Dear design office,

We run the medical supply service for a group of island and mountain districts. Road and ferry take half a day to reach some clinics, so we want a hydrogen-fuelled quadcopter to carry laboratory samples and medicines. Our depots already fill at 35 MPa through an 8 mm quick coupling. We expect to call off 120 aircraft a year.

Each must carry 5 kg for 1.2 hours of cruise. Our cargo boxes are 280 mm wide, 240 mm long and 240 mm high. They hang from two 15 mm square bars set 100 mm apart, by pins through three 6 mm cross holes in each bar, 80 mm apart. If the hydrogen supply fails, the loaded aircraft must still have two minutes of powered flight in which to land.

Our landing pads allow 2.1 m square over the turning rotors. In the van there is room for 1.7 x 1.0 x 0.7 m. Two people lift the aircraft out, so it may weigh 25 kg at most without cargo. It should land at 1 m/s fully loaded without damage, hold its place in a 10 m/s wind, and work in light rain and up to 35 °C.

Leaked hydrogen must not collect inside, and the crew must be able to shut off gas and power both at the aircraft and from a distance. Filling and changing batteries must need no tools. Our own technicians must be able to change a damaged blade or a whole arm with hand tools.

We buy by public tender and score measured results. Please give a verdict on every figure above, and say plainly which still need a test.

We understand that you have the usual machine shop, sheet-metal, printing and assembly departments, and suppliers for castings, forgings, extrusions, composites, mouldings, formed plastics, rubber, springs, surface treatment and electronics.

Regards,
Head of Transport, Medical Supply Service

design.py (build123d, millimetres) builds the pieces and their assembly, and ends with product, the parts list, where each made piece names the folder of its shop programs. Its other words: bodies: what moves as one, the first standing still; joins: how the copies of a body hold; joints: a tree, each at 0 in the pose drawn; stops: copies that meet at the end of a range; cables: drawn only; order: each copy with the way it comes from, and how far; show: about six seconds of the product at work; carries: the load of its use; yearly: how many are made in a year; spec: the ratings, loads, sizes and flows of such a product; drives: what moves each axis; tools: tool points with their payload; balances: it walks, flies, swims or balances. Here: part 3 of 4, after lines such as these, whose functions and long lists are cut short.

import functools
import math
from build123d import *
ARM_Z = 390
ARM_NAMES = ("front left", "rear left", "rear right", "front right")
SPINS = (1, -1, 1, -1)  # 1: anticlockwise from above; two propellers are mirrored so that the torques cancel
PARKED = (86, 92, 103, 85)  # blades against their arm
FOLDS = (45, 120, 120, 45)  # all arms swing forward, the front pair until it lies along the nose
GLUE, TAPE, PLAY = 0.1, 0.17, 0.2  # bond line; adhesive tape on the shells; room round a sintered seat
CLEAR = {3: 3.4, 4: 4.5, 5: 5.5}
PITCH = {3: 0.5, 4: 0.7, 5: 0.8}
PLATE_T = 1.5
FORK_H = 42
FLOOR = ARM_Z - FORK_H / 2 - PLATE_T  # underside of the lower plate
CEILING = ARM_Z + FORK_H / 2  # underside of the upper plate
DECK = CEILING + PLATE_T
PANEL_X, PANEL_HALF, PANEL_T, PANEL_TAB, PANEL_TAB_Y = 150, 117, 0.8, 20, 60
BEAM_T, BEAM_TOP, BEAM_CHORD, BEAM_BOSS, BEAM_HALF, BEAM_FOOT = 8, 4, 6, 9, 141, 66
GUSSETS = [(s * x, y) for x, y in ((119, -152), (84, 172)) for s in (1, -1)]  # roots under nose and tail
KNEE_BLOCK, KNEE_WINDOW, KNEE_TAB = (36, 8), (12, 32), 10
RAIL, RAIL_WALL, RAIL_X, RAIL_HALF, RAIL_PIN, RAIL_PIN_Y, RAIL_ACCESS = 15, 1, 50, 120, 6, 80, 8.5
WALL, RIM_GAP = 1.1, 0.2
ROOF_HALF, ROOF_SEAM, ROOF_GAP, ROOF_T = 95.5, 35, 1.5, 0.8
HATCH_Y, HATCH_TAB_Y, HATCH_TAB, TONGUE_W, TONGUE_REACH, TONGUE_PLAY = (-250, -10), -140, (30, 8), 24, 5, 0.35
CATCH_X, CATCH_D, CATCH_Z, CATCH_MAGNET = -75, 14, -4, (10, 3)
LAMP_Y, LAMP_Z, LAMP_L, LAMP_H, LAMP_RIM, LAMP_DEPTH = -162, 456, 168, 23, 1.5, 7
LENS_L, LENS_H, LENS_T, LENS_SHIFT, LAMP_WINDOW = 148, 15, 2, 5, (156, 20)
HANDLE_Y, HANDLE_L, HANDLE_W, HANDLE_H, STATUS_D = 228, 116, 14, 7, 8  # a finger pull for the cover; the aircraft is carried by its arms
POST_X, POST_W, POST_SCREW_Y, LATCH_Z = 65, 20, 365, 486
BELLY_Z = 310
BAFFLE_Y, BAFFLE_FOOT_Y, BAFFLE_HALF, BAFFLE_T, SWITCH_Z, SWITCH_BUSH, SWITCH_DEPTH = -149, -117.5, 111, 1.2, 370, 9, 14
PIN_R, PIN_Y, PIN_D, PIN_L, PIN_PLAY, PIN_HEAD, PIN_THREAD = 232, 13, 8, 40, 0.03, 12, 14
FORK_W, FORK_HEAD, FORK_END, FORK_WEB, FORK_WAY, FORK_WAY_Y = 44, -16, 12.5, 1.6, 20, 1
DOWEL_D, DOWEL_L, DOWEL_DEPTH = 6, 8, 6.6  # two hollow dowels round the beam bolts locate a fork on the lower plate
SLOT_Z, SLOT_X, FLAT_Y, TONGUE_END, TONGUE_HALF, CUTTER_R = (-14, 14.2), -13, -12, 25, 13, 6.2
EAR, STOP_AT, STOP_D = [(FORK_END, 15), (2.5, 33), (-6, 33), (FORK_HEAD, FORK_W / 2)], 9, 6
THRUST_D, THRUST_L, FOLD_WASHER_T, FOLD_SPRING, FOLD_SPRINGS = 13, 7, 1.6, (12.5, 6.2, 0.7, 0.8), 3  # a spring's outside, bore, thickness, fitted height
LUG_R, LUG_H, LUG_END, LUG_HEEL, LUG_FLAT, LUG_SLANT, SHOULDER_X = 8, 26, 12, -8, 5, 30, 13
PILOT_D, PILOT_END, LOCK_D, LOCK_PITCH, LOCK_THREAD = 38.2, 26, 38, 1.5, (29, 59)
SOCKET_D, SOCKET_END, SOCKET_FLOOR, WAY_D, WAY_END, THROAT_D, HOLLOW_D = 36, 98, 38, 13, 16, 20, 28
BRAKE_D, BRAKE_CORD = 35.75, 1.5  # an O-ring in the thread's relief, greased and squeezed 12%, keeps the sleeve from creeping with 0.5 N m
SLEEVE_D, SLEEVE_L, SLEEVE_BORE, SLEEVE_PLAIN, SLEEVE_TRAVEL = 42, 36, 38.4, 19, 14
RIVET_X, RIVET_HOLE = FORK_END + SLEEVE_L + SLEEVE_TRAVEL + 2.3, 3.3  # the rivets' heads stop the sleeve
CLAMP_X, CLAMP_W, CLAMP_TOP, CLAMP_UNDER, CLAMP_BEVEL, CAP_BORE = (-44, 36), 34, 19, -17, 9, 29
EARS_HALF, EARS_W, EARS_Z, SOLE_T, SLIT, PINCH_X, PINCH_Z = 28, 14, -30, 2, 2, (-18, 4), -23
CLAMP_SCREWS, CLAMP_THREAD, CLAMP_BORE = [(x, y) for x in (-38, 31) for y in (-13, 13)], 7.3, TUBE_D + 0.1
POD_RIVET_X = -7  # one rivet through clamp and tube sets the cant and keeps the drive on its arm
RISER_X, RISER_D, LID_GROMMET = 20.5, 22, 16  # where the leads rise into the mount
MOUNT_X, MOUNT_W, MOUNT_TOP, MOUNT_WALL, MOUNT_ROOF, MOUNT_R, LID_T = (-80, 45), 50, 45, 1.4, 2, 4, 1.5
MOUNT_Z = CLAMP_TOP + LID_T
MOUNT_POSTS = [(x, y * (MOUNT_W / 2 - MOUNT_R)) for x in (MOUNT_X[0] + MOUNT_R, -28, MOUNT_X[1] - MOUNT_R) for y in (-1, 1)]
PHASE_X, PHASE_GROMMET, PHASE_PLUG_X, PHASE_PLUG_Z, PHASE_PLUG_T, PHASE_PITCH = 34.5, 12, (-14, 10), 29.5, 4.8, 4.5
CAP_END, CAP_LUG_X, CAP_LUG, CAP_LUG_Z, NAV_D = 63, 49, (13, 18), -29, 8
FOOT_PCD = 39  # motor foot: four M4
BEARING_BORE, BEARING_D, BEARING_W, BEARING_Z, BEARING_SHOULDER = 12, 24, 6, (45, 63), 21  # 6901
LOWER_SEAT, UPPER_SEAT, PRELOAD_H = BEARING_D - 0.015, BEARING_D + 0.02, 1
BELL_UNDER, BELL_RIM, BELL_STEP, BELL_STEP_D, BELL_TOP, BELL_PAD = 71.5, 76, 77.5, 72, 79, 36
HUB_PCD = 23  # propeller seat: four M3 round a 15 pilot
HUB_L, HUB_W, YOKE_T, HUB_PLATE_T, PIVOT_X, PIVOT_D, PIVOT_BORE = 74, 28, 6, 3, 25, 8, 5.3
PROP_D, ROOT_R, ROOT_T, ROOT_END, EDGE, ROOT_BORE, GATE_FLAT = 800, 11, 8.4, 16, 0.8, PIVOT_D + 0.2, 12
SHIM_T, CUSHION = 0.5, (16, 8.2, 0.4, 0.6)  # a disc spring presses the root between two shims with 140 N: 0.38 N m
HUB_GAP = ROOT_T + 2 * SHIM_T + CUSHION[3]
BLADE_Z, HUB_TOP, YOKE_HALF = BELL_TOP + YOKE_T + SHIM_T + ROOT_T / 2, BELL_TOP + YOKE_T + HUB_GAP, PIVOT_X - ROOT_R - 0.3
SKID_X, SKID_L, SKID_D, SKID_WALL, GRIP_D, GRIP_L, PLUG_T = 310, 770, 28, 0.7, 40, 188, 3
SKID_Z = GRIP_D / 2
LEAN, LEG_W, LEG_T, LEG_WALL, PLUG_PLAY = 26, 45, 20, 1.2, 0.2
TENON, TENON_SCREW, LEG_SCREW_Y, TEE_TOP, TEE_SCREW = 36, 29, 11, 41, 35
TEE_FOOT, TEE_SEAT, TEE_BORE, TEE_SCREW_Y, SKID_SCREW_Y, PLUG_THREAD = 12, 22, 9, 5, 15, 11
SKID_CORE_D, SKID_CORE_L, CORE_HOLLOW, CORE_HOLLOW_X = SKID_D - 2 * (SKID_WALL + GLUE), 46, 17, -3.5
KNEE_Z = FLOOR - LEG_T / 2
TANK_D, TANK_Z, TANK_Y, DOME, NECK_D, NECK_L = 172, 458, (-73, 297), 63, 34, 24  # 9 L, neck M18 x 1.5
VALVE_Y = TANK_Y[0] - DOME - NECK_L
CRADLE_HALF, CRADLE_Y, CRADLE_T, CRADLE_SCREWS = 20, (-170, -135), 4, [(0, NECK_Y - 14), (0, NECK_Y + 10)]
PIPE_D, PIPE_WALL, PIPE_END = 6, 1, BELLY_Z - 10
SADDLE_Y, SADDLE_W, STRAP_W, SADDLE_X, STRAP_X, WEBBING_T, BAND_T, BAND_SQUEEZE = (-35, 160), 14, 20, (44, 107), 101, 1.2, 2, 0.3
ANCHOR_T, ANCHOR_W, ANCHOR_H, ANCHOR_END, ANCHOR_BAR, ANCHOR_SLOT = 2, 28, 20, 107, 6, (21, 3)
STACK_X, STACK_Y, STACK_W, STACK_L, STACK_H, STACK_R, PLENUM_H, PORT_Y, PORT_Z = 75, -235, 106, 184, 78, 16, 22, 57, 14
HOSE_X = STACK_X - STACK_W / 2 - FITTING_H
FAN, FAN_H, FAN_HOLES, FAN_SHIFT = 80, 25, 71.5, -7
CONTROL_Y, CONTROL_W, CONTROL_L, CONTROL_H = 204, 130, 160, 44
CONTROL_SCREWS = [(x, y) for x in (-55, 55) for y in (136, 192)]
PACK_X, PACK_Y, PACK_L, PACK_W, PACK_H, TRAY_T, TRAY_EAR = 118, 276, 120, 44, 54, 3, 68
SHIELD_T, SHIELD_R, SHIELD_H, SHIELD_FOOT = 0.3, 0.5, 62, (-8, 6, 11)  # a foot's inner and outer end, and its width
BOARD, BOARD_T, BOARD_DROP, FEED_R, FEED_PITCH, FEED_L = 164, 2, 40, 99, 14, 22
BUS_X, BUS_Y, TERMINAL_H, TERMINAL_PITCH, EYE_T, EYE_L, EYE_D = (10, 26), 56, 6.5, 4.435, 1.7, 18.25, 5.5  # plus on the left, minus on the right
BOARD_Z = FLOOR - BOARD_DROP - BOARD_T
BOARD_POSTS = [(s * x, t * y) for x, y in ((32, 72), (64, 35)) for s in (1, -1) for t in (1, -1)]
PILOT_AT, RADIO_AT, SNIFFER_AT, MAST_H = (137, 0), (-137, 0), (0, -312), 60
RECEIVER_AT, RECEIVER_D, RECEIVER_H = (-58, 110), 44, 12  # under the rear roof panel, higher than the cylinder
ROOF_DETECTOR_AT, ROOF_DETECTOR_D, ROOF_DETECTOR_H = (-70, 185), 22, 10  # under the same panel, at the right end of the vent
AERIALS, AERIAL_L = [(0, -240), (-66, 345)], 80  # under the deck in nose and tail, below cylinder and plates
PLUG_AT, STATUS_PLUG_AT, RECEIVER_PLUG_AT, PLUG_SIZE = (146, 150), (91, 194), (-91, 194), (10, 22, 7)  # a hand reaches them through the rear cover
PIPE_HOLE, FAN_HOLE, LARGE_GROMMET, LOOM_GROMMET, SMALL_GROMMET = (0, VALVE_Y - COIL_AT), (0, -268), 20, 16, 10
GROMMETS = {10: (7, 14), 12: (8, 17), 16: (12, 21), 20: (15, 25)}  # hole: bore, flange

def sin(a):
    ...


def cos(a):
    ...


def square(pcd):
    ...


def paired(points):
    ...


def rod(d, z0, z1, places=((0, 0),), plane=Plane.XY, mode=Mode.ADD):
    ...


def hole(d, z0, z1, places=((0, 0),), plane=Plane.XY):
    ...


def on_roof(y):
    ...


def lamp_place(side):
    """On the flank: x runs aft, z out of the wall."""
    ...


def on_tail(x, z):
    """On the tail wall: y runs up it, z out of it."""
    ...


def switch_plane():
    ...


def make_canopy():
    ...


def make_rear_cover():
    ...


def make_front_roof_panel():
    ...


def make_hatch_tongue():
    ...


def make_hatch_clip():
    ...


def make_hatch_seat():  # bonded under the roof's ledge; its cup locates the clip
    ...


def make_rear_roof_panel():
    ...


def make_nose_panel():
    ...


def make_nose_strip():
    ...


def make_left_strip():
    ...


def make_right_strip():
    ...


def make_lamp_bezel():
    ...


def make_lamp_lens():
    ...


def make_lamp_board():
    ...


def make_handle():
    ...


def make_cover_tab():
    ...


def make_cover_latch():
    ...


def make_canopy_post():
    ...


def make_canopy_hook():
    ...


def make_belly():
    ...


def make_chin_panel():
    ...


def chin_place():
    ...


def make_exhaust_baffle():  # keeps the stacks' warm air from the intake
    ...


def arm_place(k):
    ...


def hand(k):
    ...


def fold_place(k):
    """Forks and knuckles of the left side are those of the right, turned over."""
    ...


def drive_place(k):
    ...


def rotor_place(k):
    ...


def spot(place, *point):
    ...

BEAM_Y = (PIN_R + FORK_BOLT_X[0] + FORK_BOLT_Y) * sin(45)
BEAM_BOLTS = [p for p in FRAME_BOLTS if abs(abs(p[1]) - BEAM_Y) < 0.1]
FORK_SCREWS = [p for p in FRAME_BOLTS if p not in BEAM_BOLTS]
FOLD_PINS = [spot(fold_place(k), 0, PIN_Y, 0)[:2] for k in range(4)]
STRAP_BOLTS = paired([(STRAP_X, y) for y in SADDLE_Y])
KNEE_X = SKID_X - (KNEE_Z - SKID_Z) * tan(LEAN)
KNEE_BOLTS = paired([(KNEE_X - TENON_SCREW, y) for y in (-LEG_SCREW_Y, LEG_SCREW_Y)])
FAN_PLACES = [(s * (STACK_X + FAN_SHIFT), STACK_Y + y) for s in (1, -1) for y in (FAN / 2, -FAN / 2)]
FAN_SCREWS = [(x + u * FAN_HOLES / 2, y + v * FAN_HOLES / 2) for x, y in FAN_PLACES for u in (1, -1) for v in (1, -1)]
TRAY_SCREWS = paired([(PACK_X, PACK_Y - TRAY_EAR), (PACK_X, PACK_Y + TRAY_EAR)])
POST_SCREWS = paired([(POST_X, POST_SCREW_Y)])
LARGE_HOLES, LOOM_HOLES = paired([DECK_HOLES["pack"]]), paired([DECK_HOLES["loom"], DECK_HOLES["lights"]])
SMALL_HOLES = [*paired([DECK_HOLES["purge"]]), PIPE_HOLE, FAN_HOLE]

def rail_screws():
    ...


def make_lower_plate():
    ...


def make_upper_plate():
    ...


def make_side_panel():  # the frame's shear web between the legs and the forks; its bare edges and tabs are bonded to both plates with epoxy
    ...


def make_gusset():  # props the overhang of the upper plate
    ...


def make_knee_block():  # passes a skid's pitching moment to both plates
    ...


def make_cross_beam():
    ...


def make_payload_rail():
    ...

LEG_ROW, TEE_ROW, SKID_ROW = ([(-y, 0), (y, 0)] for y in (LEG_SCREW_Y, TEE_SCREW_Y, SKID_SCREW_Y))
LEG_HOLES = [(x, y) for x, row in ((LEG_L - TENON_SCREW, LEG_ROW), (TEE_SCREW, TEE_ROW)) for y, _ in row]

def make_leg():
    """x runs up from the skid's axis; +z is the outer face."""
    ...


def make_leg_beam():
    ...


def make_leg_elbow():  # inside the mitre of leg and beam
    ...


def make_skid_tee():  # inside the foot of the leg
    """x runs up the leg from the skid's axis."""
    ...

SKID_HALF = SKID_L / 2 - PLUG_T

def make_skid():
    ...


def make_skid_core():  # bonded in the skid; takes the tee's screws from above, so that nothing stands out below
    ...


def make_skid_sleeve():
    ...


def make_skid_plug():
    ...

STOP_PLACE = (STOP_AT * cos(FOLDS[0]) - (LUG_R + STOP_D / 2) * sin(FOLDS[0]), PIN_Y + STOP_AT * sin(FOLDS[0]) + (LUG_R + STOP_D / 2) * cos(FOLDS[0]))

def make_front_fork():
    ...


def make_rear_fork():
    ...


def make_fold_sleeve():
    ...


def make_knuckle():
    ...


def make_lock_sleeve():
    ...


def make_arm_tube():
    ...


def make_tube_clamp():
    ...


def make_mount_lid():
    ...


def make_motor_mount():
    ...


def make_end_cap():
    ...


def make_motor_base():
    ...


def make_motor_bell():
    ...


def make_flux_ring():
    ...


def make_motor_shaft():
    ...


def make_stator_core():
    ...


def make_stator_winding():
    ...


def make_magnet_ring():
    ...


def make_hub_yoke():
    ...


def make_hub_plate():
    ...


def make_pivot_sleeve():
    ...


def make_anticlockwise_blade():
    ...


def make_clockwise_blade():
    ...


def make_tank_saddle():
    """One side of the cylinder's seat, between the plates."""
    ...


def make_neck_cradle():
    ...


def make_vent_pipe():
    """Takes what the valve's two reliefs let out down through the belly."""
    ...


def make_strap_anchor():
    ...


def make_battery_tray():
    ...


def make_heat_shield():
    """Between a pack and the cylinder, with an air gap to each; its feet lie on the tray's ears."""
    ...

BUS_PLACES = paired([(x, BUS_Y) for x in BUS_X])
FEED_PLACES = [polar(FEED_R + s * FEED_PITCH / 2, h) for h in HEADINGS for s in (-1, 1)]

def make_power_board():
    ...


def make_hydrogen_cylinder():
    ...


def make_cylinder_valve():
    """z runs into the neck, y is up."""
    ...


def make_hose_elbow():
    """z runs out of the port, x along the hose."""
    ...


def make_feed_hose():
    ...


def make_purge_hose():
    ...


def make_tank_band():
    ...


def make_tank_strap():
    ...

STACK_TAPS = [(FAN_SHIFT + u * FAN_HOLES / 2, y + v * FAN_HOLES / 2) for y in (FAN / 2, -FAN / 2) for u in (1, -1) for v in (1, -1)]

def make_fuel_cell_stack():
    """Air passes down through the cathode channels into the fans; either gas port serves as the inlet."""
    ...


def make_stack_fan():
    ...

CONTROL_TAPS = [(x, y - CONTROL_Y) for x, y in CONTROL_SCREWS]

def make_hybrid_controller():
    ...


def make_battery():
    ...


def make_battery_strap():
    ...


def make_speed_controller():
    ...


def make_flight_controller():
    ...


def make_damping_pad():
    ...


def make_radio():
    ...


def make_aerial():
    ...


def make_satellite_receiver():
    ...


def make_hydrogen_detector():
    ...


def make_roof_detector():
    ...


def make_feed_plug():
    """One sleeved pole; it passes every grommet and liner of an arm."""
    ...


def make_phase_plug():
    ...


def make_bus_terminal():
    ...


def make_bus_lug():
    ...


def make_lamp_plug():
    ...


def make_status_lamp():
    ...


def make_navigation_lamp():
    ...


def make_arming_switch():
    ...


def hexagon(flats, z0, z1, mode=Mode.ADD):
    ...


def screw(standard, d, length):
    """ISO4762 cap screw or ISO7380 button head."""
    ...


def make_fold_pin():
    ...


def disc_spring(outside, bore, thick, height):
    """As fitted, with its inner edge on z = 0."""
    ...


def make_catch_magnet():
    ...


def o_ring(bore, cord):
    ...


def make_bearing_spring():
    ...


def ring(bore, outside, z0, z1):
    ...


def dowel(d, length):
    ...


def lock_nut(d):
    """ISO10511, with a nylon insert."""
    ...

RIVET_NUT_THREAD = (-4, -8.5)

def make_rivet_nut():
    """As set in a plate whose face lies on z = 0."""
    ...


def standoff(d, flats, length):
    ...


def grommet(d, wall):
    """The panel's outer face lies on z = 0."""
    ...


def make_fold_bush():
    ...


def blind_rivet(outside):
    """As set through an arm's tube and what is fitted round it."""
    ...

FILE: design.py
def make_switch_nut():
    with BuildPart() as nut:
        hexagon(8, 0, 2)
        hole(6, 0, 2)
    return nut.part


def make_thumb_screw():
    with BuildPart() as part:
        rod(16, 0, 3.5)
        chamfer(part.edges().filter_by(GeomType.CIRCLE), 0.4)
        rod(4, -12, 0)
    return part.part


# ================================================================ assembly
ARMS = range(4)
DOWN = Rot(180, 0, 0)
GEAR_SIDES = (Pos(), Rot(0, 0, 180))
SKID_PLACE = Pos(SKID_X, 0, SKID_Z) * Plane((0, 0, 0), x_dir=(-sin(LEAN), 0, cos(LEAN)), z_dir=(cos(LEAN), 0, sin(LEAN))).location
TOWARD_MINUS_X, TOWARD_Y = Rot(0, -90, 0), Rot(-90, 0, 0)
BLADES = [(k, rotor_place(k) * Rot(0, 0, turn) * Pos(PIVOT_X, 0, 0)) for k in ARMS for turn in (0, 180)]
STACKS = [Pos(s * STACK_X, STACK_Y, DECK) * Rot(0, 0, 90 - 90 * s) for s in (1, -1)]
PACKS = [Pos(s * PACK_X, PACK_Y, DECK) * Rot(0, 0, 90 - 90 * s) for s in (1, -1)]
PORTS = [Plane((s * (STACK_X - STACK_W / 2), STACK_Y + y, DECK + PORT_Z), x_dir=hose_way, z_dir=(-s, 0, 0)).location
         for s in (1, -1) for y, hose_way in ((-PORT_Y, (0, 0, 1)), (PORT_Y, (0, -1, 0)))]  # feed, then purge
UNDER_FORKS = [Pos(x, y, FLOOR + PLATE_T) * DOWN for x, y in FOLD_PINS]
FOLD_NUT_Z = FOLD_WASHER_T + FOLD_SPRING[3] + (FOLD_SPRINGS - 1) * FOLD_SPRING[2]
EYE_Z, PHASE_PLUG_Y = BOARD_Z - TERMINAL_H - EYE_T, MOUNT_W / 2 - MOUNT_WALL - GLUE - PHASE_PLUG_T / 2
CATCHES = [on_roof(y) * Pos(CATCH_X, 0, 0) for y in HATCH_Y]

if __name__ == "__main__":
    front_fork, rear_fork, knuckle, sleeve, tube, bush, rivet = (make_front_fork(), make_rear_fork(), make_knuckle(), make_lock_sleeve(), make_arm_tube(),
                                                                 make_fold_bush(), blind_rivet(SOCKET_D))
    clamp, lid, mount, cap, esc, nav_lamp = make_tube_clamp(), make_mount_lid(), make_motor_mount(), make_end_cap(), make_speed_controller(), make_navigation_lamp()
    base, bell, flux_ring, shaft, core, winding, magnets = (make_motor_base(), make_motor_bell(), make_flux_ring(), make_motor_shaft(), make_stator_core(),
                                                            make_stator_winding(), make_magnet_ring())
    yoke, hub_plate, pivot = make_hub_yoke(), make_hub_plate(), make_pivot_sleeve()
    leg, elbow, tee, skid, skid_core, grip, plug = make_leg(), make_leg_elbow(), make_skid_tee(), make_skid(), make_skid_core(), make_skid_sleeve(), make_skid_plug()
    panel, beam, gusset, knee_block, rail = make_side_panel(), make_cross_beam(), make_gusset(), make_knee_block(), make_payload_rail()
    saddle, anchor, strap, band, tray = make_tank_saddle(), make_strap_anchor(), make_tank_strap(), make_tank_band(), make_battery_tray()
    brake, bearing_spring, lamp_plug, pod_rivet, phase_plug = o_ring(BRAKE_D, BRAKE_CORD), make_bearing_spring(), make_lamp_plug(), blind_rivet(CLAMP_W), make_phase_plug()
    fold_pin, fold_sleeve, fold_washer, fold_spring = make_fold_pin(), make_fold_sleeve(), ring(6.4, FOLD_SPRING[0], 0, FOLD_WASHER_T), disc_spring(*FOLD_SPRING)
    shield, fitting, feed_hose, purge_hose, aerial = make_heat_shield(), make_hose_elbow(), make_feed_hose(), make_purge_hose(), make_aerial()
    tongue, clip, seat, catch_magnet, terminal, eye = make_hatch_tongue(), make_hatch_clip(), make_hatch_seat(), make_catch_magnet(), make_bus_terminal(), make_bus_lug()
    stack, fan, pack, pack_strap, feed = make_fuel_cell_stack(), make_stack_fan(), make_battery(), make_battery_strap(), make_feed_plug()
    bezel, lens, lamp_board, post, latch, thumb = make_lamp_bezel(), make_lamp_lens(), make_lamp_board(), make_canopy_post(), make_cover_latch(), make_thumb_screw()
    inner_ring, outer_ring = ring(BEARING_BORE, 15.84, 0, BEARING_W), ring(16.4, BEARING_D, 0, BEARING_W)
    shaft_washer, insert, blade_shim, cushion = ring(5.3, 15, -1, 0), ring(4, 5, -6, 0), ring(PIVOT_D, 14, 0, SHIM_T), disc_spring(*CUSHION)
    stop_pin, fork_dowel, board_post, rivet_nut = dowel(STOP_D, PIN_L), ring(CLEAR[4], DOWEL_D, 0, DOWEL_L), standoff(3, 5.5, BOARD_DROP), make_rivet_nut()
    nut_3, nut_4, nut_6, loom_grommet, phase_grommet = lock_nut(3), lock_nut(4), lock_nut(6), grommet(LOOM_GROMMET, PLATE_T), grommet(PHASE_GROMMET, MOUNT_ROOF)
    large_grommet, small_grommet, lid_grommet = grommet(LARGE_GROMMET, PLATE_T), grommet(SMALL_GROMMET, PLATE_T), grommet(LID_GROMMET, LID_T)
    fork_grommet, liner = grommet(FORK_WAY, SLOT_X - FORK_HEAD), ring(WAY_D - 2, WAY_D, 3, WAY_END + 2)
    assembly = Compound(children=[
        Pos(0, 0, FLOOR) * make_lower_plate(),  # Lower plate-1
        Pos(0, 0, CEILING) * make_upper_plate(),  # Upper plate-1
        *[side * Plane((PANEL_X - PANEL_T / 2, 0, ARM_Z), x_dir=(0, 1, 0), z_dir=(1, 0, 0)).location * panel for side in GEAR_SIDES],  # Side panel
        *[Pos(0, y + BEAM_T / 2, FLOOR) * Rot(90, 0, 0) * beam for y in (-BEAM_Y, BEAM_Y)],  # Cross beam
        *[Plane((x, y, FLOOR + PLATE_T), x_dir=(0, y, 0), z_dir=(y, 0, 0)).offset(-PLATE_T / 2).location * gusset for x, y in GUSSETS],  # Gusset
        *[side * Plane((KNEE_X - TENON_SCREW - KNEE_BLOCK[1] / 2, 0, ARM_Z), x_dir=(0, 1, 0), z_dir=(1, 0, 0)).location * knee_block for side in GEAR_SIDES],  # Knee block
        *[fold_place(k) * front_fork for k in (0, 3)],  # Front fork
        *[fold_place(k) * rear_fork for k in (1, 2)],  # Rear fork
        *[fold_place(k) * Pos(*STOP_PLACE, -PIN_L / 2) * stop_pin for k in (0, 3)],  # Stop pin
        *[Pos(x, y, DECK) * screw("ISO4762", 4, 55) for x, y in BEAM_BOLTS],  # Beam bolt
        *[Pos(x, y, FLOOR + PLATE_T + DOWEL_DEPTH - DOWEL_L) * fork_dowel for x, y in BEAM_BOLTS],  # Fork dowel
        *[Pos(x, y, z) * turn * screw("ISO7380", 4, 10) for z, turn in ((FLOOR, DOWN), (DECK, Pos())) for x, y in FORK_SCREWS],  # Fork bolt
        *[Pos(x, y, FLOOR) * DOWN * nut_4 for x, y in STRAP_BOLTS],  # Lower plate nut
        *[Pos(x, y, DECK) * rivet_nut for x, y in POST_SCREWS],  # Canopy nut
        *[Pos(x, y, CEILING) * DOWN * nut_3 for x, y in TRAY_SCREWS],  # Tray nut
        *[Pos(x, y, DECK) * large_grommet for x, y in LARGE_HOLES],  # Large grommet
        *[Pos(x, y, DECK) * loom_grommet for x, y in LOOM_HOLES],  # Loom grommet
        *[Pos(x, y, DECK) * small_grommet for x, y in SMALL_HOLES],  # Small grommet
        *[fold_place(k) * Pos(FORK_HEAD, FORK_WAY_Y, 0) * TOWARD_MINUS_X * fork_grommet for k in ARMS],  # Fork grommet
        Pos(0, 0, KNEE_Z) * make_leg_beam(),  # Leg beam-1
        *[side * Pos(KNEE_X, 0, KNEE_Z) * Rot(90, 0, 0) * elbow for side in GEAR_SIDES],  # Leg elbow
        *[Pos(x, y, DECK) * screw("ISO4762", 4, 55) for x, y in KNEE_BOLTS],  # Knee bolt
        *[side * SKID_PLACE * leg for side in GEAR_SIDES],  # Leg
        *[side * SKID_PLACE * Rot(90, 0, 0) * tee for side in GEAR_SIDES],  # Skid tee
        *[side * SKID_PLACE * Pos(x, y, -LEG_T / 2) * DOWN * screw("ISO7380", 4, 10) for side in GEAR_SIDES for x, y in LEG_HOLES],  # Leg screw
        *[side * SKID_PLACE * skid for side in GEAR_SIDES],  # Skid
        *[side * SKID_PLACE * skid_core for side in GEAR_SIDES],  # Skid core
        *[side * SKID_PLACE * Pos(TEE_SEAT, y, 0) * Rot(0, 90, 0) * screw("ISO4762", 5, 20) for side in GEAR_SIDES for y, _ in SKID_ROW],  # Skid screw
        *[Pos(x, s * (SKID_HALF - GRIP_L), SKID_Z) * Rot(-90 * s, 0, 0) * grip for x in (SKID_X, -SKID_X) for s in (1, -1)],  # Skid sleeve
        *[Pos(x, s * SKID_HALF, SKID_Z) * Rot(-90 * s, 0, 0) * plug for x in (SKID_X, -SKID_X) for s in (1, -1)],  # Skid plug
        *[Pos(x, y, CEILING) * fold_pin for x, y in FOLD_PINS],  # Fold pin
        *[fold_place(k) * Pos(0, PIN_Y, FORK_H / 2 - THRUST_L) * fold_sleeve for k in ARMS],  # Fold sleeve
        *[place * fold_washer for place in UNDER_FORKS],  # Fold washer
        *[place * Pos(0, 0, FOLD_WASHER_T + FOLD_SPRING[3] + i * FOLD_SPRING[2]) * DOWN * fold_spring for place in UNDER_FORKS for i in range(FOLD_SPRINGS)],  # Fold spring
        *[place * Pos(0, 0, FOLD_NUT_Z) * nut_6 for place in UNDER_FORKS],  # Fold nut
        *[fold_place(k) * knuckle for k in ARMS],  # Knuckle
        *[arm_place(k) * Pos(PIN_R, hand(k) * PIN_Y, 0) * turn * Pos(0, 0, LUG_H / 2) * bush for k in ARMS for turn in (Pos(), DOWN)],  # Fold bush
        *[fold_place(k) * Rot(0, 90, 0) * liner for k in ARMS],  # Lead liner

        *[fold_place(k) * Pos((PILOT_END + LOCK_THREAD[0]) / 2, 0, 0) * Rot(0, 90, 0) * brake for k in ARMS],  # Sleeve brake
        *[fold_place(k) * Pos(FORK_END, 0, 0) * sleeve for k in ARMS],  # Lock sleeve
        *[fold_place(k) * Pos(SOCKET_FLOOR, 0, 0) * tube for k in ARMS],  # Arm tube
        *[arm_place(k) * turn * Pos(PIN_R + RIVET_X, 0, SOCKET_D / 2) * rivet for k in ARMS for turn in (Pos(), DOWN)],  # Arm rivet
        *[drive_place(k) * clamp for k in ARMS],  # Tube clamp
        *[drive_place(k) * Pos(x, EARS_W / 2, PINCH_Z) * TOWARD_Y * screw("ISO4762", 4, 14) for k in ARMS for x in PINCH_X],  # Pinch screw
        *[drive_place(k) * Pos(POD_RIVET_X, CLAMP_W / 2, 0) * TOWARD_Y * pod_rivet for k in ARMS],  # Pod rivet
        *[drive_place(k) * cap for k in ARMS],  # End cap
        *[drive_place(k) * Pos(CAP_LUG_X, 0, CAP_LUG_Z) * DOWN * nav_lamp for k in ARMS],  # Navigation lamp
        *[drive_place(k) * Pos(0, 0, CLAMP_TOP) * lid for k in ARMS],  # Mount lid
        *[drive_place(k) * Pos(RISER_X, 0, MOUNT_Z) * lid_grommet for k in ARMS],  # Lid grommet
        *[drive_place(k) * Pos(x, y, MOUNT_Z) * screw("ISO7380", 3, 8) for k in ARMS for x, y in CLAMP_SCREWS],  # Clamp screw
        *[drive_place(k) * mount for k in ARMS],  # Motor mount
        *[drive_place(k) * Pos(x, y, CLAMP_TOP) * DOWN * screw("ISO7380", 3, 8) for k in ARMS for x, y in MOUNT_POSTS],  # Lid screw
        *[drive_place(k) * esc for k in ARMS],  # Speed controller
        *[drive_place(k) * Pos(PHASE_X, 0, MOUNT_TOP) * phase_grommet for k in ARMS],  # Phase grommet
        *[drive_place(k) * Pos(0, PHASE_PLUG_Y, PHASE_PLUG_Z) * phase_plug for k in ARMS],  # Phase plug
        *[drive_place(k) * base for k in ARMS],  # Motor base
        *[drive_place(k) * Pos(x, y, MOUNT_TOP - MOUNT_ROOF) * DOWN * screw("ISO7380", 4, 10) for k in ARMS for x, y in square(FOOT_PCD)],  # Motor screw
        *[drive_place(k) * core for k in ARMS],  # Stator core
        *[drive_place(k) * winding for k in ARMS],  # Stator winding
        *[drive_place(k) * Pos(0, 0, BEARING_Z[1] - PRELOAD_H) * bearing_spring for k in ARMS],  # Bearing spring
        *[drive_place(k) * Pos(0, 0, z) * outer_ring for k in ARMS for z in BEARING_Z],  # Bearing outer ring
        *[drive_place(k) * Pos(0, 0, z) * inner_ring for k in ARMS for z in BEARING_Z],  # Bearing inner ring
        *[rotor_place(k) * bell for k in ARMS],  # Motor bell
        *[rotor_place(k) * flux_ring for k in ARMS],  # Flux ring
        *[rotor_place(k) * magnets for k in ARMS],  # Magnet ring
        *[rotor_place(k) * shaft for k in ARMS],  # Motor shaft
        *[rotor_place(k) * Pos(0, 0, BEARING_Z[0]) * shaft_washer for k in ARMS],  # Shaft washer
        *[rotor_place(k) * Pos(0, 0, BEARING_Z[0] - 1) * DOWN * screw("ISO7380", 5, 10) for k in ARMS],  # Shaft screw
        *[rotor_place(k) * yoke for k in ARMS],  # Hub yoke
        *[rotor_place(k) * Pos(0, 0, HUB_TOP) * hub_plate for k in ARMS],  # Hub plate
        *[rotor_place(k) * Pos(x, y, HUB_TOP + HUB_PLATE_T) * screw("ISO7380", 3, 25) for k in ARMS for x, y in square(HUB_PCD)],  # Hub screw
        *[place * Pos(0, 0, HUB_TOP - HUB_GAP) * pivot for _, place in BLADES],  # Pivot sleeve
        *[place * Pos(0, 0, z) * blade_shim for _, place in BLADES for z in (HUB_TOP - HUB_GAP, BLADE_Z + ROOT_T / 2)],  # Blade shim
        *[place * Pos(0, 0, HUB_TOP - CUSHION[3]) * cushion for _, place in BLADES],  # Blade cushion
        *[place * Pos(0, 0, HUB_TOP + HUB_PLATE_T) * screw("ISO7380", 5, 20) for _, place in BLADES],  # Pivot screw
        *[place * Pos(0, 0, BLADE_Z) * make_anticlockwise_blade() for k, place in BLADES if SPINS[k] > 0],  # Anticlockwise blade
        *[place * Pos(0, 0, BLADE_Z) * make_clockwise_blade() for k, place in BLADES if SPINS[k] < 0],  # Clockwise blade
        Pos(0, 0, BOARD_Z) * make_power_board(),  # Power board-1
        *[Pos(x, y, BOARD_Z + BOARD_T) * feed for x, y in FEED_PLACES],  # Feed plug
        *[Pos(x, y, BOARD_Z) * terminal for x, y in BUS_PLACES],  # Bus terminal
        *[Pos(x, y, EYE_Z) * eye for x, y in BUS_PLACES],  # Bus lug
        *[Pos(x, y, EYE_Z) * DOWN * screw("ISO7380", 5, 6) for x, y in BUS_PLACES],  # Bus screw
        *[Pos(x, y, BOARD_Z + BOARD_T) * board_post for x, y in BOARD_POSTS],  # Board standoff
        *[Pos(x, y, z) * turn * screw("ISO7380", 3, 8) for z, turn in ((FLOOR + PLATE_T, Pos()), (BOARD_Z, DOWN)) for x, y in BOARD_POSTS],  # Board screw
        Pos(0, CONTROL_Y, FLOOR) * make_hybrid_controller(),  # Hybrid controller-1
        *[Pos(x, y, FLOOR + PLATE_T) * screw("ISO7380", 4, 8) for x, y in CONTROL_SCREWS],  # Controller screw
        *[place * stack for place in STACKS],  # Fuel cell stack
        *[place * fitting for place in PORTS],  # Hose elbow
        *[Pos(s * HOSE_X, 0, 0) * feed_hose for s in (1, -1)],  # Feed hose
        *[Pos(s * HOSE_X, 0, 0) * purge_hose for s in (1, -1)],  # Purge hose
        *[Pos(x, y, CEILING - FAN_H) * fan for x, y in FAN_PLACES],  # Stack fan
        *[Pos(x, y, CEILING - FAN_H) * DOWN * screw("ISO7380", 4, 35) for x, y in FAN_SCREWS],  # Fan screw
        *[Pos(0, y, 0) * side * saddle for y in SADDLE_Y for side in GEAR_SIDES],  # Tank saddle
        Pos(0, 0, TANK_Z) * make_hydrogen_cylinder(),  # Hydrogen cylinder-1
        Pos(0, VALVE_Y, TANK_Z) * Rot(0, 180, 0) * TOWARD_Y * make_cylinder_valve(),  # Cylinder valve-1
        Pos(*PIPE_HOLE, PIPE_END) * make_vent_pipe(),  # Vent pipe-1
        Pos() * make_neck_cradle(),  # Neck cradle-1
        *[Pos(x, y, DECK + CRADLE_T) * screw("ISO7380", 4, 12) for x, y in CRADLE_SCREWS],  # Cradle screw
        *[Pos(x, y, CEILING) * DOWN * nut_4 for x, y in CRADLE_SCREWS],  # Cradle nut
        *[Pos(0, y, TANK_Z) * band for y in SADDLE_Y],  # Tank band
        *[Pos(0, y, DECK) * strap for y in SADDLE_Y],  # Tank strap
        *[Pos(0, y, DECK) * side * anchor for y in SADDLE_Y for side in GEAR_SIDES],  # Strap anchor
        *[Pos(x, y, DECK + ANCHOR_T) * screw("ISO4762", 4, 55) for x, y in STRAP_BOLTS],  # Strap bolt
        *[place * tray for place in PACKS],  # Battery tray
        *[place * Pos(0, 0, TRAY_T) * shield for place in PACKS],  # Heat shield
        *[Pos(x, y, DECK + TRAY_T + SHIELD_T) * screw("ISO7380", 3, 10) for x, y in TRAY_SCREWS],  # Tray screw
        *[Pos(s * PACK_X, PACK_Y, DECK + TRAY_T) * pack for s in (1, -1)],  # Battery
        *[Pos(s * PACK_X, PACK_Y, DECK) * pack_strap for s in (1, -1)],  # Battery strap
        Pos(*PILOT_AT, DECK) * make_damping_pad(),  # Damping pad-1
        Pos(*PILOT_AT, DECK + 4) * make_flight_controller(),  # Flight controller-1
        Pos(*RADIO_AT, DECK) * make_radio(),  # Radio-1
        *[Pos(*at, CEILING) * aerial for at in AERIALS],  # Aerial
        *[Pos(*at, DECK) * nut_4 for at in AERIALS],  # Aerial nut
        Pos(*SNIFFER_AT, DECK) * standoff(4, 7, MAST_H),  # Sensor mast-1
        Pos(*SNIFFER_AT, CEILING) * DOWN * screw("ISO7380", 4, 8),  # Mast screw-1
        on_roof(RECEIVER_AT[1]) * Pos(RECEIVER_AT[0], 0, 0) * make_satellite_receiver(),  # Satellite receiver-1
        on_roof(ROOF_DETECTOR_AT[1]) * Pos(ROOF_DETECTOR_AT[0], 0, 0) * make_roof_detector(),  # Roof detector-1
        Pos(*RECEIVER_PLUG_AT, DECK) * lamp_plug,  # Receiver plug-1
        Pos(*SNIFFER_AT, DECK + MAST_H) * make_hydrogen_detector(),  # Hydrogen detector-1
        *[Pos(*at, DECK) * lamp_plug for at in (*paired([PLUG_AT]), STATUS_PLUG_AT)],  # Lamp plug
        Pos() * make_belly(),  # Belly-1
        chin_place() * make_chin_panel(),  # Chin panel-1
        Pos() * make_exhaust_baffle(),  # Exhaust baffle-1
        switch_plane().offset(-WALL).location * make_arming_switch(),  # Arming switch-1
        switch_plane().location * make_switch_nut(),  # Switch nut-1
        *[Pos(s * RAIL_X, 0, BELLY_Z - RAIL / 2) * rail for s in (1, -1)],  # Payload rail
        *[Pos(x, y, BELLY_Z - RAIL_WALL) * DOWN * screw("ISO7380", 4, 10) for x, y in rail_screws()],  # Rail screw
        Pos() * make_canopy(),  # Canopy-1
        Pos() * make_front_roof_panel(),  # Front roof panel-1
        *[on_roof(y) * tongue for y in HATCH_Y],  # Hatch tongue
        *[place * clip for place in CATCHES],  # Hatch clip
        *[place * seat for place in CATCHES],  # Hatch seat
        *[place * Pos(0, 0, z) * catch_magnet for z in (CATCH_Z, CATCH_Z - CATCH_MAGNET[1]) for place in CATCHES],  # Hatch magnet
        Pos() * make_rear_roof_panel(),  # Rear roof panel-1
        Pos() * make_nose_panel(),  # Nose panel-1
        Pos() * make_nose_strip(),  # Nose light strip-1
        Pos() * make_left_strip(),  # Left light strip-1
        Pos() * make_right_strip(),  # Right light strip-1
        *[lamp_place(s) * bezel for s in (1, -1)],  # Lamp bezel
        *[lamp_place(s) * Pos(LENS_SHIFT, 0, -LAMP_DEPTH) * lamp_board for s in (1, -1)],  # Lamp board
        *[lamp_place(s) * Pos(LENS_SHIFT, 0, LAMP_RIM - LENS_T - 0.5) * lens for s in (1, -1)],  # Lamp lens
        Pos() * make_canopy_hook(),  # Canopy hook-1
        *[Pos(s * POST_X, 0, 0) * post for s in (1, -1)],  # Canopy post
        *[on_tail(s * POST_X, LATCH_Z).location * Pos(0, 0, -WALL - GLUE) * insert for s in (1, -1)],  # Post insert
        *[Pos(x, y, DECK + 4) * screw("ISO4762", 4, 14) for x, y in POST_SCREWS],  # Canopy screw
        Pos() * make_rear_cover(),  # Rear cover-1
        on_roof(HANDLE_Y) * Pos(0, 0, GLUE) * make_handle(),  # Handle-1
        on_roof(HANDLE_Y) * Pos(0, 0, GLUE + HANDLE_H) * make_status_lamp(),  # Status lamp-1
        on_roof(HANDLE_Y) * Pos(0, 0, -WALL - GLUE) * make_cover_tab(),  # Cover tab-1
        *[on_tail(s * POST_X, LATCH_Z).location * Pos(0, 0, TAPE) * latch for s in (1, -1)],  # Cover latch
        *[on_tail(s * POST_X, LATCH_Z).location * Pos(0, 0, TAPE + 3) * thumb for s in (1, -1)],  # Thumb screw
    ])


# ================================================================ product
def each(name, k, n):
    """The k-th run of n copies."""
    return [f"{name}-{k * n + i + 1}" for i in range(n)]


def every(name, n):
    return each(name, 0, n)


def way(place, *direction):
    return [round(v, 5) for v in Vector(spot(place, *direction)) - Vector(spot(place, 0, 0, 0))]


def put(copies, come=None, travel=60, **more):
    return {"put": [copies] if isinstance(copies, str) else copies, **({"from": come, "travel": travel} if come else {}), **more}


def group(name, *steps):
    return {"group": name, "steps": list(steps)}


def made(name, material, finish, **more):
    return {name: {"folder": name.lower().replace(" ", "_"), "material": material, "finish": finish, **more}}


def bought(name, what, finish=None, material=None, grams=None, **more):
    given = {"finish": finish, "material": material, "grams": grams}
    return {name: {"bought": what, **{key: value for key, value in given.items() if value}, **more}}


def thread(male, d, start, end, pitch=None):
    return {"male": male, "d": d, "pitch": pitch or PITCH[d], "from": start, "to": end}


def fork_of(k):
    return ("Front fork-1", "Rear fork-1", "Rear fork-2", "Front fork-2")[k]


def stowed(k):
    """The turn that lays a rotor's blades along its arm."""
    return 180 - PARKED[k] if SPINS[k] > 0 else PARKED[k]


def blade_of(k, i):
    return f"{'Anticlockwise' if SPINS[k] > 0 else 'Clockwise'} blade-{k // 2 * 2 + i + 1}"


UP, UNDER, AFT, AHEAD = [0, 0, 1], [0, 0, -1], [0, 1, 0], [0, -1, 0]
A6061, A7075 = "aluminium 6061-T6", "aluminium 7075-T6"
BLACK, NYLON, WHITE, TEAL = "#1b1b1d paint", "#1f1f21 plastic", "#f2f2f5 plastic", "#19f0d2 plastic"
ANODISED = "#1e1e20 anodised"
SCREWS = {"Beam bolt": "ISO4762 M4x55", "Fork bolt": "ISO7380 M4x10", "Strap bolt": "ISO4762 M4x55", "Knee bolt": "ISO4762 M4x55", "Leg screw": "ISO7380 M4x10",
          "Skid screw": "ISO4762 M5x20", "Pinch screw": "ISO4762 M4x14", "Clamp screw": "ISO7380 M3x8", "Lid screw": "ISO7380 M3x8", "Motor screw": "ISO7380 M4x10",
          "Shaft screw": "ISO7380 M5x10", "Hub screw": "ISO7380 M3x25", "Pivot screw": "ISO7380 M5x20", "Board screw": "ISO7380 M3x8", "Controller screw": "ISO7380 M4x8",
          "Fan screw": "ISO7380 M4x35", "Tray screw": "ISO7380 M3x10", "Mast screw": "ISO7380 M4x8", "Rail screw": "ISO7380 M4x10", "Canopy screw": "ISO4762 M4x14",
          "Cradle screw": "ISO7380 M4x12", "Bus screw": "ISO7380 M5x6"}
NUTS = {"Fold nut": "ISO7040 M6", "Lower plate nut": "ISO10511 M4", "Cradle nut": "ISO10511 M4", "Aerial nut": "ISO10511 M4", "Tray nut": "ISO10511 M3"}
STATOR = "wound stator 88 x 11, 36 slots, 100 rpm/V, 50 V, 26 A rated and 47 A peak, varnished"
pieces = {}
for entry in (
        *[made(n, A7075, ANODISED) for n in ("Lower plate", "Upper plate", "Gusset", "Front fork", "Rear fork", "Hub yoke", "Hub plate", "Skid", "Arm tube", "Mount lid")],
        *[made(n, A6061, ANODISED) for n in ("Cross beam", "Knee block", "Payload rail", "Leg beam", "Leg elbow", "Leg", "Skid tee", "Tube clamp", "Motor mount", "Motor base",
                                             "Motor bell")],
        made("Knuckle", A7075, ANODISED, threads=[thread(True, LOCK_D, [LOCK_THREAD[0], 0, 0], [LOCK_THREAD[1], 0, 0], LOCK_PITCH)]),
        made("Lock sleeve", A6061, ANODISED, threads=[thread(False, LOCK_D, [SLEEVE_PLAIN, 0, 0], [SLEEVE_L, 0, 0], LOCK_PITCH)]),
        made("Side panel", "aluminium 5052-H32", "#c9c9cd paint"),
        made("Flux ring", "mild steel S235", BLACK),
        *[made(n, "stainless steel 303", "stainless steel") for n in ("Motor shaft", "Pivot sleeve", "Fold sleeve")],
        *[made(n, "stainless steel 304", "stainless steel") for n in ("Heat shield", "Vent pipe")],
        made("Strap anchor", "aluminium 5052-H32", ANODISED),
        made("Skid sleeve", "foam", "black rubber"),
        made("Skid plug", "ABS", NYLON), made("Skid core", A6061, "aluminium"),
        *[made(n, "PA6-GF30", "#6c6c6e plastic") for n in ("Anticlockwise blade", "Clockwise blade")],
        made("Canopy", "ASA", WHITE), made("Rear cover", "ASA", WHITE), made("Belly", "ASA", "#a2a2a6 plastic"),
        *[made(n, "PC", "#2a2a2c plastic") for n in ("Front roof panel", "Rear roof panel", "Chin panel")],
        made("Nose panel", "PA12", "#dcdcdf paint"), made("Lamp lens", "acrylic", TEAL),
        *[made(n, "PA12", NYLON) for n in ("End cap", "Lamp bezel", "Handle", "Cover tab", "Cover latch", "Canopy post", "Canopy hook", "Exhaust baffle", "Tank saddle", "Battery tray",
                                           "Neck cradle", "Hatch tongue", "Hatch clip", "Hatch seat")],
        made("Power board", "FR4", "green plastic"), made("Lamp board", "FR4", "white plastic"),
        *[bought(n, what, "blackened steel") for n, what in SCREWS.items()],
        *[bought(n, what, "zinc steel") for n, what in NUTS.items()],
        bought("Stop pin", f"hardened dowel pin {STOP_D} m6 x {PIN_L}, steel, ISO 8734", "ground steel", "hardened steel, 60 HRC", 8.9),
        bought("Fold pin", f"ultra-low-head shoulder screw {PIN_D} x {PIN_L}, M6 x {PIN_THREAD}, head {PIN_HEAD} x 1.5, class 10.9", "blackened steel", "alloy steel", 19,
               threads=[thread(True, 6, [0, 0, -PIN_L], [0, 0, -PIN_L - PIN_THREAD], 1)]),
        bought("Fold washer", "hardened washer 6.4 x 12.5 x 1.6", "zinc steel", "hardened steel", 1.1),
        bought("Fold spring", "disc spring DIN 2093 A, 12.5 x 6.2 x 0.7, free height 1, 660 N", "blackened steel", "spring steel 51CrV4", 0.51, flexible=True),
        bought("Blade cushion", "disc spring DIN 2093 C, 16 x 8.2 x 0.4, free height 0.9, 154 N", "blackened steel", "spring steel 51CrV4", 0.47, flexible=True),
        bought("Fork dowel", f"slotted spring pin, light, {DOWEL_D} x {DOWEL_L}, ISO 13337", "blackened steel", "spring steel", 0.7),
        bought("Sleeve brake", f"ORING 35.5x{BRAKE_CORD}"), bought("Hatch magnet", "MAGNET 10x3"),
        bought("Blade shim", "shim ring 8 x 14 x 0.5, stainless, DIN 988", "stainless steel", "stainless steel 304", 0.4),
        bought("Bearing spring", "wave spring washer for bearing 6901, 23.6 x 20 x 0.3, free height 1.7, 35 N", "bright steel", "spring steel", 0.3, flexible=True),
        bought("Canopy nut", "steel rivet nut M4 with flat head, as set in 1.5 mm sheet", "zinc steel", "zinc steel", 1.38,
               threads=[thread(False, 4, *([0, 0, z] for z in RIVET_NUT_THREAD))]),
        bought("Post insert", "INSERT M4x6"),
        bought("Bearing outer ring", "BEARING 6901"), bought("Bearing inner ring", "BEARING 6901"),
        bought("Fold bush", "flanged solid bronze bush 8 x 10 x 7.5, flange 15", "bronze", "phosphor bronze", 2.7),
        *[bought(f"{n} grommet", f"rubber grommet for a {d} mm hole, {d} x {GROMMETS[d][0]}, {wall:g} mm panel", "black rubber", "rubber", grams)
          for n, d, wall, grams in (("Large", LARGE_GROMMET, PLATE_T, 1.9), ("Small", SMALL_GROMMET, PLATE_T, 0.7), ("Fork", FORK_WAY, SLOT_X - FORK_HEAD, 2.2),
                                    ("Lid", LID_GROMMET, LID_T, 1.4), ("Loom", LOOM_GROMMET, PLATE_T, 1.4), ("Phase", PHASE_GROMMET, MOUNT_ROOF, 1))],
        bought("Lead liner", "silicone sleeving 11 x 13, 15 long", "black rubber", "silicone", 0.7),
        bought("Arm rivet", "blind rivet 3.2 x 8, dome, aluminium, grip 3.5 to 5", ANODISED, "aluminium AlMg3.5", 0.4),
        bought("Pod rivet", "blind rivet 3.2 x 6, dome, aluminium, grip 1.5 to 3.5", ANODISED, "aluminium AlMg3.5", 0.35),
        bought("Shaft washer", "large washer ISO7093 M5, 15 x 1", "zinc steel", "mild steel", 1.2),
        bought("Thumb screw", "knurled thumb screw M4 x 12, low, head 16 x 3.5", "stainless steel", "stainless steel 303", 6.3, threads=[thread(True, 4, [0, 0, 0], [0, 0, -12])]),
        bought("Board standoff", "aluminium hexagon standoff M3 x 40", "aluminium", "aluminium", 2.5, threads=[thread(False, 3, [0, 0, z], [0, 0, z + 10]) for z in (0, BOARD_DROP - 10)]),
        bought("Sensor mast", "aluminium hexagon standoff M4 x 60", "aluminium", "aluminium", 6, threads=[thread(False, 4, [0, 0, z], [0, 0, z + 10]) for z in (0, MAST_H - 10)]),
        bought("Stator core", STATOR, "#4c6b3c paint", "electrical steel", 145), bought("Stator winding", STATOR, "copper", "copper", 85),
        bought("Magnet ring", "rotor magnet ring, 42 poles, N45SH, 93.6 x 12", "nickel", "neodymium", 52),
        bought("Speed controller", "potted field-oriented brushless speed controller 60 V 60 A, PWM and CAN, with 12 V lamp output", "#30343a plastic", "epoxy", 45),
        bought("Navigation lamp", "navigation lamp 8 mm, LED 12 V 0.5 W", "#2c2c30 plastic", "PC", 2),
        bought("Status lamp", "status lamp 8 mm, LED 12 V 0.2 W", TEAL, "PC", 2),
        bought("Nose light strip", "silicone LED light strip 14 x 2 x 290, 12 V 1.5 W, adhesive back", TEAL, "silicone", 10),
        *[bought(n, "silicone LED light strip 10 x 2 x 430, 12 V 1.5 W, adhesive back", TEAL, "silicone", 11) for n in ("Left light strip", "Right light strip")],
        bought("Feed plug", "sleeved 4 mm bullet plug with board socket, 60 A", "yellow plastic", "brass", 3),
        bought("Phase plug", "three sleeved 3.5 mm bullet plugs with sockets, 50 A", "yellow plastic", "brass", 6),
        bought("Bus terminal", "board screw terminal M5, nine pins, 85 A", "tin", "brass", 4.5, threads=[thread(False, 5, [0, 0, -TERMINAL_H], [0, 0, -0.8])]),
        bought("Bus lug", "crimped cable lug for 10 AWG, M5 eye, tinned copper", "tin", "copper, tinned", 2.2),
        bought("Receiver plug", "in-line socket with plug, four poles, keyed and latching, 3 A", NYLON, "PA6", 1.5),
        bought("Lamp plug", "in-line socket with plug, two poles, keyed and latching, 3 A", NYLON, "PA6", 1.5),
        bought("Hydrogen cylinder", "carbon-wrapped hydrogen cylinder 9 L, 35 MPa, grooved neck M18 x 1.5", "#33363b plastic", "carbon epoxy", 4000,
               threads=[thread(False, 18, [0, VALVE_Y, 0], [0, VALVE_Y + NECK_L, 0], 1.5)]),
        bought("Cylinder valve", "hydrogen neck valve with fill coupling, gauge, 5 V pressure transducer, heat relief, 12 V normally closed solenoid, "
               "55 kPa regulator and 100 kPa relief", "aluminium", "aluminium", 350, threads=[thread(True, 18, [0, 0, 0], [0, 0, 20], 1.5)]),
        bought("Hose elbow", "push-in elbow M5, 4 mm tube, swivelling, 10 bar", "nickel", "brass", 5.2,
               threads=[thread(True, 5, [0, 0, 0], [0, 0, -4])]),
        *[bought(n, "polyurethane hose 4 x 2.5 for hydrogen", colour, "TPU rubber", grams, flexible=True)
          for n, colour, grams in (("Feed hose", "blue rubber", 0.6), ("Purge hose", "white rubber", 1.4))],
        bought("Tank band", "rubber tank band 172 x 2 x 22", "black rubber", "rubber EPDM", 27),
        bought("Tank strap", "webbing strap 20 mm with cam buckle and end loops, 1.5 kN", NYLON, "fabric", 25, flexible=True),
        bought("Fuel cell stack", "air-cooled PEM fuel cell stack 1.6 kW, 40 V 40 A, with purge valve and thermistor", "#585c63 paint", "stainless steel", 2050,
               threads=[*[thread(False, 4, [x, y, 0], [x, y, 10]) for x, y in STACK_TAPS],
                        *[thread(False, 5, [-STACK_W / 2, y, PORT_Z], [6 - STACK_W / 2, y, PORT_Z]) for y in (PORT_Y, -PORT_Y)]]),
        bought("Stack fan", "axial fan 80 x 80 x 25, ribbed frame, 48 V 24 W, 200 m3/h, speed-controlled", NYLON, "PBT-GF30", 105),
        bought("Hybrid controller", "sealed fuel cell hybrid controller 50 V, 3.2 kW boost and 130 A two-way converter, with contactor, fuses, current sensor, "
               "and standby outputs of 50 V, 12 V and 5 V", "aluminium", "aluminium", 1080, threads=[thread(False, 4, [x, y, 0], [x, y, -9]) for x, y in CONTROL_TAPS]),
        bought("Battery", "lithium polymer battery 6S 22.2 V 4500 mAh 45C with protection board, thermistor, pull tab and keyed 150 A socket", "#27508f plastic", "lithium polymer", 600),
        bought("Battery strap", "hook-and-loop battery strap 20 x 250", "#b3261e plastic", "fabric", 4, flexible=True),
        bought("Damping pad", "self-adhesive damping foam pad 30 x 60 x 4", "black rubber", "foam", 2),
        bought("Flight controller", "flight controller 5 V with two supply inputs, two inertial units, barometer, CAN and PWM", "#d9732a plastic", "ABS", 45),
        bought("Radio", "control and telemetry radio 2.4 GHz, 5 V 2 W, two aerial sockets", "#3a3d42 plastic", "ABS", 35),
        bought("Aerial", "sleeve dipole aerial 2.4 GHz, M4 stud", NYLON, "ABS", 7, threads=[thread(True, 4, [0, 0, 0], [0, 0, 8])]),
        bought("Satellite receiver", "RTK satellite receiver with compass, 5 V, two CAN sockets", "#e4e4e4 plastic", "ABS", 35),
        bought("Roof detector", "flat hydrogen leak detector 5 V with CAN, inlets at its side, adhesive back", "#d8b21e plastic", "ABS", 8),
        bought("Hydrogen detector", "hydrogen leak detector 5 V, M4 stud", "#d8b21e plastic", "ABS", 12, threads=[thread(True, 4, [0, 0, 0], [0, 0, -7])]),
        bought("Arming switch", "locking-lever toggle switch M6, on-off, SPST, 3 A 250 V", "nickel", "brass", 5.5,
               threads=[thread(True, 6, [0, 0, SWITCH_BUSH], [0, 0, 0], 0.75)]),
        bought("Switch nut", "panel nut M6 x 0.75", "nickel", "brass", 0.5, threads=[thread(False, 6, [0, 0, 0], [0, 0, 2], 0.75)])):
    pieces.update(entry)

bodies = {"frame": ["Lower plate-1"]}
joints, stops, drives, joins, arm_steps, fit_steps, prop_steps = [], [], [], [], [], [], []
for k, name in enumerate(ARM_NAMES):
    def one(piece):
        return f"{piece}-{k + 1}"
    arm, lock, rotor, fold = f"{name} arm", f"{name} sleeve", f"{name} rotor", f"{name} fold"
    out, top, below, across = way(arm_place(k), 1, 0, 0), way(drive_place(k), 0, 0, 1), way(drive_place(k), 0, 0, -1), way(drive_place(k), 0, 1, 0)
    outer, inner, bushes, rivets = each("Bearing outer ring", k, 2), each("Bearing inner ring", k, 2), each("Fold bush", k, 2), each("Arm rivet", k, 2)
    pivots, shims, cushions, pivot_screws = each("Pivot sleeve", k, 2), each("Blade shim", k, 4), each("Blade cushion", k, 2), each("Pivot screw", k, 2)
    bodies[arm] = [*map(one, ("Knuckle", "Lead liner", "Sleeve brake", "Arm tube", "Tube clamp", "End cap", "Navigation lamp", "Mount lid", "Lid grommet", "Motor mount",
                              "Pod rivet", "Speed controller", "Phase grommet", "Phase plug", "Motor base", "Bearing spring", "Stator core", "Stator winding")),
                   *bushes, *rivets, *outer, *each("Pinch screw", k, 2), *each("Clamp screw", k, 4), *each("Lid screw", k, 6), *each("Motor screw", k, 4)]
    bodies[lock] = [one("Lock sleeve")]
    bodies[rotor] = [*map(one, ("Motor bell", "Flux ring", "Magnet ring", "Motor shaft", "Shaft washer", "Shaft screw", "Hub yoke", "Hub plate")), *inner, *pivots, *shims,
                     *cushions, *each("Hub screw", k, 4), *pivot_screws]
    unlocked = SLEEVE_TRAVEL / LOCK_PITCH * 360
    first = {lock: unlocked}
    if FOLDS[k] > 90:
        ahead = name.replace("rear", "front")
        first.update({f"{ahead} sleeve": unlocked, f"{ahead} rotor": stowed(ARM_NAMES.index(ahead)), f"{ahead} fold": FOLDS[0], rotor: stowed(k)})
    joints += [
        {"name": fold, "type": "hinge", "on": "frame", "moves": arm, "at": spot(fold_place(k), 0, PIN_Y, 0), "axis": [0, 0, hand(k)], "range": [0, FOLDS[k]], "after": first,
         "holds_by": [bushes[hand(k) > 0], fork_of(k)]},  # by friction, folded or half open; the lock sleeve holds it open for flight
        {"name": lock, "type": "screw", "on": arm, "moves": lock, "at": spot(fold_place(k), 0, 0, 0), "axis": out, "pitch": LOCK_PITCH, "range": [0, unlocked],
         "holds_by": [one("Sleeve brake"), one("Lock sleeve")]},
        {"name": rotor, "type": "hinge", "on": arm, "moves": rotor, "at": spot(drive_place(k), 0, 0, BELL_TOP), "axis": top if SPINS[k] > 0 else below}]
    stops += [{"joint": fold, "at": 0, "between": [one("Knuckle"), fork_of(k)]},
              {"joint": fold, "at": FOLDS[k], "between": [one("Knuckle"), fork_of(k) if FOLDS[k] > 90 else f"Stop pin-{k // 3 + 1}"]},
              {"joint": lock, "at": 0, "between": [one("Lock sleeve"), fork_of(k)]},
              {"joint": lock, "at": unlocked, "between": [one("Lock sleeve"), rivets[0]]}]
    drives.append({"joint": rotor, "by": [one("Stator core"), one("Magnet ring")], "rated": 2.5, "peak": 4.5, "speed": 22800, "brake": False})
    for i in (0, 1):
        bodies[f"{name} blade {i + 1}"] = [blade_of(k, i)]
        joints.append({"name": f"{name} blade {i + 1}", "type": "hinge", "on": rotor, "moves": f"{name} blade {i + 1}", "at": spot(BLADES[2 * k + i][1], 0, 0, BLADE_Z), "axis": top,
                       "range": [-90, 90], "holds_by": [shims[2 * i + 1], blade_of(k, i)]})
    joins += [*[[b, one("Knuckle"), "press"] for b in bushes], *[[one(c), one("Knuckle"), "glue"] for c in ("Arm tube", "Lead liner")],
              [one("Tube clamp"), one("Arm tube"), "clamp"], [one("End cap"), one("Tube clamp"), "glue"], [one("Navigation lamp"), one("End cap"), "glue"],
              *[[one(c), one("Motor mount"), "glue"] for c in ("Speed controller", "Phase plug")], *[[c, fork_of(k), "press"] for c in each("Fork dowel", k, 2)],
              [one("Stator core"), one("Motor base"), "glue"], [outer[0], one("Motor base"), "press"], [outer[1], one("Motor base"), "glue"],
              *[[r, one("Motor shaft"), "press"] for r in inner], [one("Motor shaft"), one("Motor bell"), "press"], [one("Flux ring"), one("Motor bell"), "glue"],
              [one("Magnet ring"), one("Flux ring"), "glue"], *[[c, "Power board-1", "solder"] for c in (*each("Feed plug", k, 2), one("Bus terminal"))],
              [one("Shaft screw"), one("Motor shaft"), "glue"], *[[c, one("Hub yoke"), "glue"] for c in pivot_screws]]
    arm_steps += [
        group(f"{name} fork", put(fork_of(k)), put(each("Fork dowel", k, 2), UNDER), *[put(f"Stop pin-{k // 3 + 1}", UP)] * (FOLDS[k] < 90)),
        # Each bell is balanced with putty to G6.3 once its magnets are in; the blades of a rotor are weighed and paired within 0.1 g
        group(f"{name} bell", put(one("Motor bell")), put(one("Motor shaft"), top), put([outer[1], inner[1]], below), put(one("Flux ring"), below),
              put(one("Magnet ring"), below)),
        group(f"{name} motor", put(one("Motor base")), put([one("Stator core"), one("Stator winding")], top), put(one("Bearing spring"), top), put(f"@{name} bell", top),
              put([outer[0], inner[0]], below), put(one("Shaft washer"), below), put(one("Shaft screw"), below)),
        group(f"{name} clamp", put(one("Tube clamp")), put(one("Mount lid"), top), put(each("Clamp screw", k, 4), top), put(one("Lid grommet"), top)),
        group(f"{name} drive", put(one("Motor mount")), put(one("Phase grommet"), top), put(f"@{name} motor", top), put(each("Motor screw", k, 4), below),
              put([one("Speed controller"), one("Phase plug")], below), put(f"@{name} clamp", below), put(each("Lid screw", k, 6), below), put(one("End cap"), out),
              put(one("Navigation lamp"), below)),
        group(arm, put(one("Knuckle")), put(bushes[0], UP), put(bushes[1], UNDER), put(one("Lead liner"), out, 110), put(one("Sleeve brake"), out, 100),
              put(one("Lock sleeve"), out, 100), put(one("Arm tube"), out, 70),
              put(rivets[0], UP, in_place="opened"), put(rivets[1], UNDER, in_place="opened"),  # pushed in from outside and pulled
              put(f"@{name} drive", out, 70), put(one("Pod rivet"), across, in_place="opened"), put(each("Pinch screw", k, 2), across))]
    pin_steps = [put(one("Fold sleeve"), [0, 0, hand(k)], 20), put(one("Fold pin"), UP)][::hand(k)]  # on the left the sleeve lies in the lower cheek
    fit_steps += [put(one("Fork grommet"), out), put(f"@{arm}", out), *pin_steps,
                  *[put(c, UNDER, 20) for c in (one("Fold washer"), *each("Fold spring", k, FOLD_SPRINGS), one("Fold nut"))]]
    prop_steps += [put(one("Hub yoke"), top), put(pivots, top), put(shims[::2], top), put([blade_of(k, 0), blade_of(k, 1)], top), put(shims[1::2], top), put(cushions, top),
                   put(one("Hub plate"), top), put(each("Hub screw", k, 4) + pivot_screws, top)]

gear_steps = []

for k, side in enumerate(GEAR_SIDES):
    foot, knee, inward = (way(side * SKID_PLACE, *direction) for direction in ((-1, 0, 0), (1, 0, 0), (0, 0, -1)))
    sleeves, plugs, fittings = each("Skid sleeve", k, 2), each("Skid plug", k, 2), each("Hose elbow", k, 2)
    gear_steps += [group(f"leg {k + 1}", put(f"Skid-{k + 1}"), put(f"Skid core-{k + 1}", AFT, SKID_HALF + SKID_CORE_L), put(f"Skid tee-{k + 1}", knee),
                         put(each("Skid screw", k, 2), knee), put(f"Leg-{k + 1}", knee), put(each("Leg screw", 2 * k + 1, 2), inward, 20),
                         put(sleeves[0], AFT, 200), put(sleeves[1], AHEAD, 200), put(plugs[0], AFT), put(plugs[1], AHEAD)),
                   put(f"@leg {k + 1}", foot), put(each("Leg screw", 2 * k, 2), inward, 20)]
    joins += [*[[c, f"Skid-{k + 1}", "glue"] for c in (*sleeves, *plugs, f"Skid core-{k + 1}")], [f"Skid tee-{k + 1}", f"Leg-{k + 1}", "glue"],
              [f"Stop pin-{k + 1}", f"Front fork-{k + 1}", "glue"], [f"Canopy nut-{k + 1}", "Upper plate-1", "crimp"],
              *[[f"Feed hose-{k + 1}", c, "press"] for c in (fittings[0], "Cylinder valve-1")], [f"Purge hose-{k + 1}", fittings[1], "press"],  # pushed into collets
              *[[f"Hatch {c}-{k + 1}", "Front roof panel-1", "glue"] for c in ("tongue", "clip")], [f"Hatch seat-{k + 1}", "Canopy-1", "glue"],
              [f"Hatch magnet-{k + 1}", f"Hatch clip-{k + 1}", "glue"], [f"Hatch magnet-{k + 3}", f"Hatch seat-{k + 1}", "glue"],
              [f"Hatch magnet-{k + 1}", f"Hatch magnet-{k + 3}", "magnet"],
              [f"Post insert-{k + 1}", f"Canopy post-{k + 1}", "press"],  # melted in
              [f"Canopy post-{k + 1}", "Canopy-1", "glue"], [f"Cover latch-{k + 1}", "Rear cover-1", "glue"], [f"Lamp bezel-{k + 1}", "Canopy-1", "glue"],
              [f"Lamp board-{k + 1}", f"Lamp bezel-{k + 1}", "glue"], [f"Lamp lens-{k + 1}", f"Lamp bezel-{k + 1}", "glue"],
              [f"Tank band-{k + 1}", "Hydrogen cylinder-1", "glue"],
              *[[f"Tank strap-{k + 1}", c, "tie"] for c in (f"Tank band-{k + 1}", *each("Strap anchor", k, 2))],  # buckled
              *[[f"Battery strap-{k + 1}", f"{c}-{k + 1}", "tie"] for c in ("Battery", "Battery tray")]]  # closed by hook and loop
joins += [*[[f"{c}-1", "Canopy-1", "glue"] for c in ("Rear roof panel", "Nose panel", "Nose light strip", "Left light strip", "Right light strip", "Canopy hook")],
          ["Handle-1", "Rear cover-1", "glue"], ["Cover tab-1", "Rear cover-1", "glue"], ["Status lamp-1", "Handle-1", "glue"], ["Exhaust baffle-1", "Belly-1", "glue"],
          ["Chin panel-1", "Belly-1", "glue"], *[[c, plate, "glue"] for c in every("Gusset", 4) + every("Side panel", 2) for plate in ("Lower plate-1", "Upper plate-1")],
          *[[c, "Upper plate-1", "glue"] for c in (*every("Lamp plug", 3), "Receiver plug-1")], ["Satellite receiver-1", "Rear roof panel-1", "glue"],
          ["Roof detector-1", "Rear roof panel-1", "glue"],
          ["Damping pad-1", "Upper plate-1", "glue"], ["Flight controller-1", "Damping pad-1", "glue"], ["Radio-1", "Upper plate-1", "glue"],
          ["Vent pipe-1", "Cylinder valve-1", "crimp"]]  # by the bite ring of the relief's outlet

tail_out, roof_out = way(on_tail(0, LATCH_Z).location, 0, 0, 1), way(on_roof(HANDLE_Y), 0, 0, 1)
hatch_edge = [Vector(spot(on_roof(y), ROOF_HALF, 0, TAPE)) for y in HATCH_Y]
order = [
    *arm_steps,
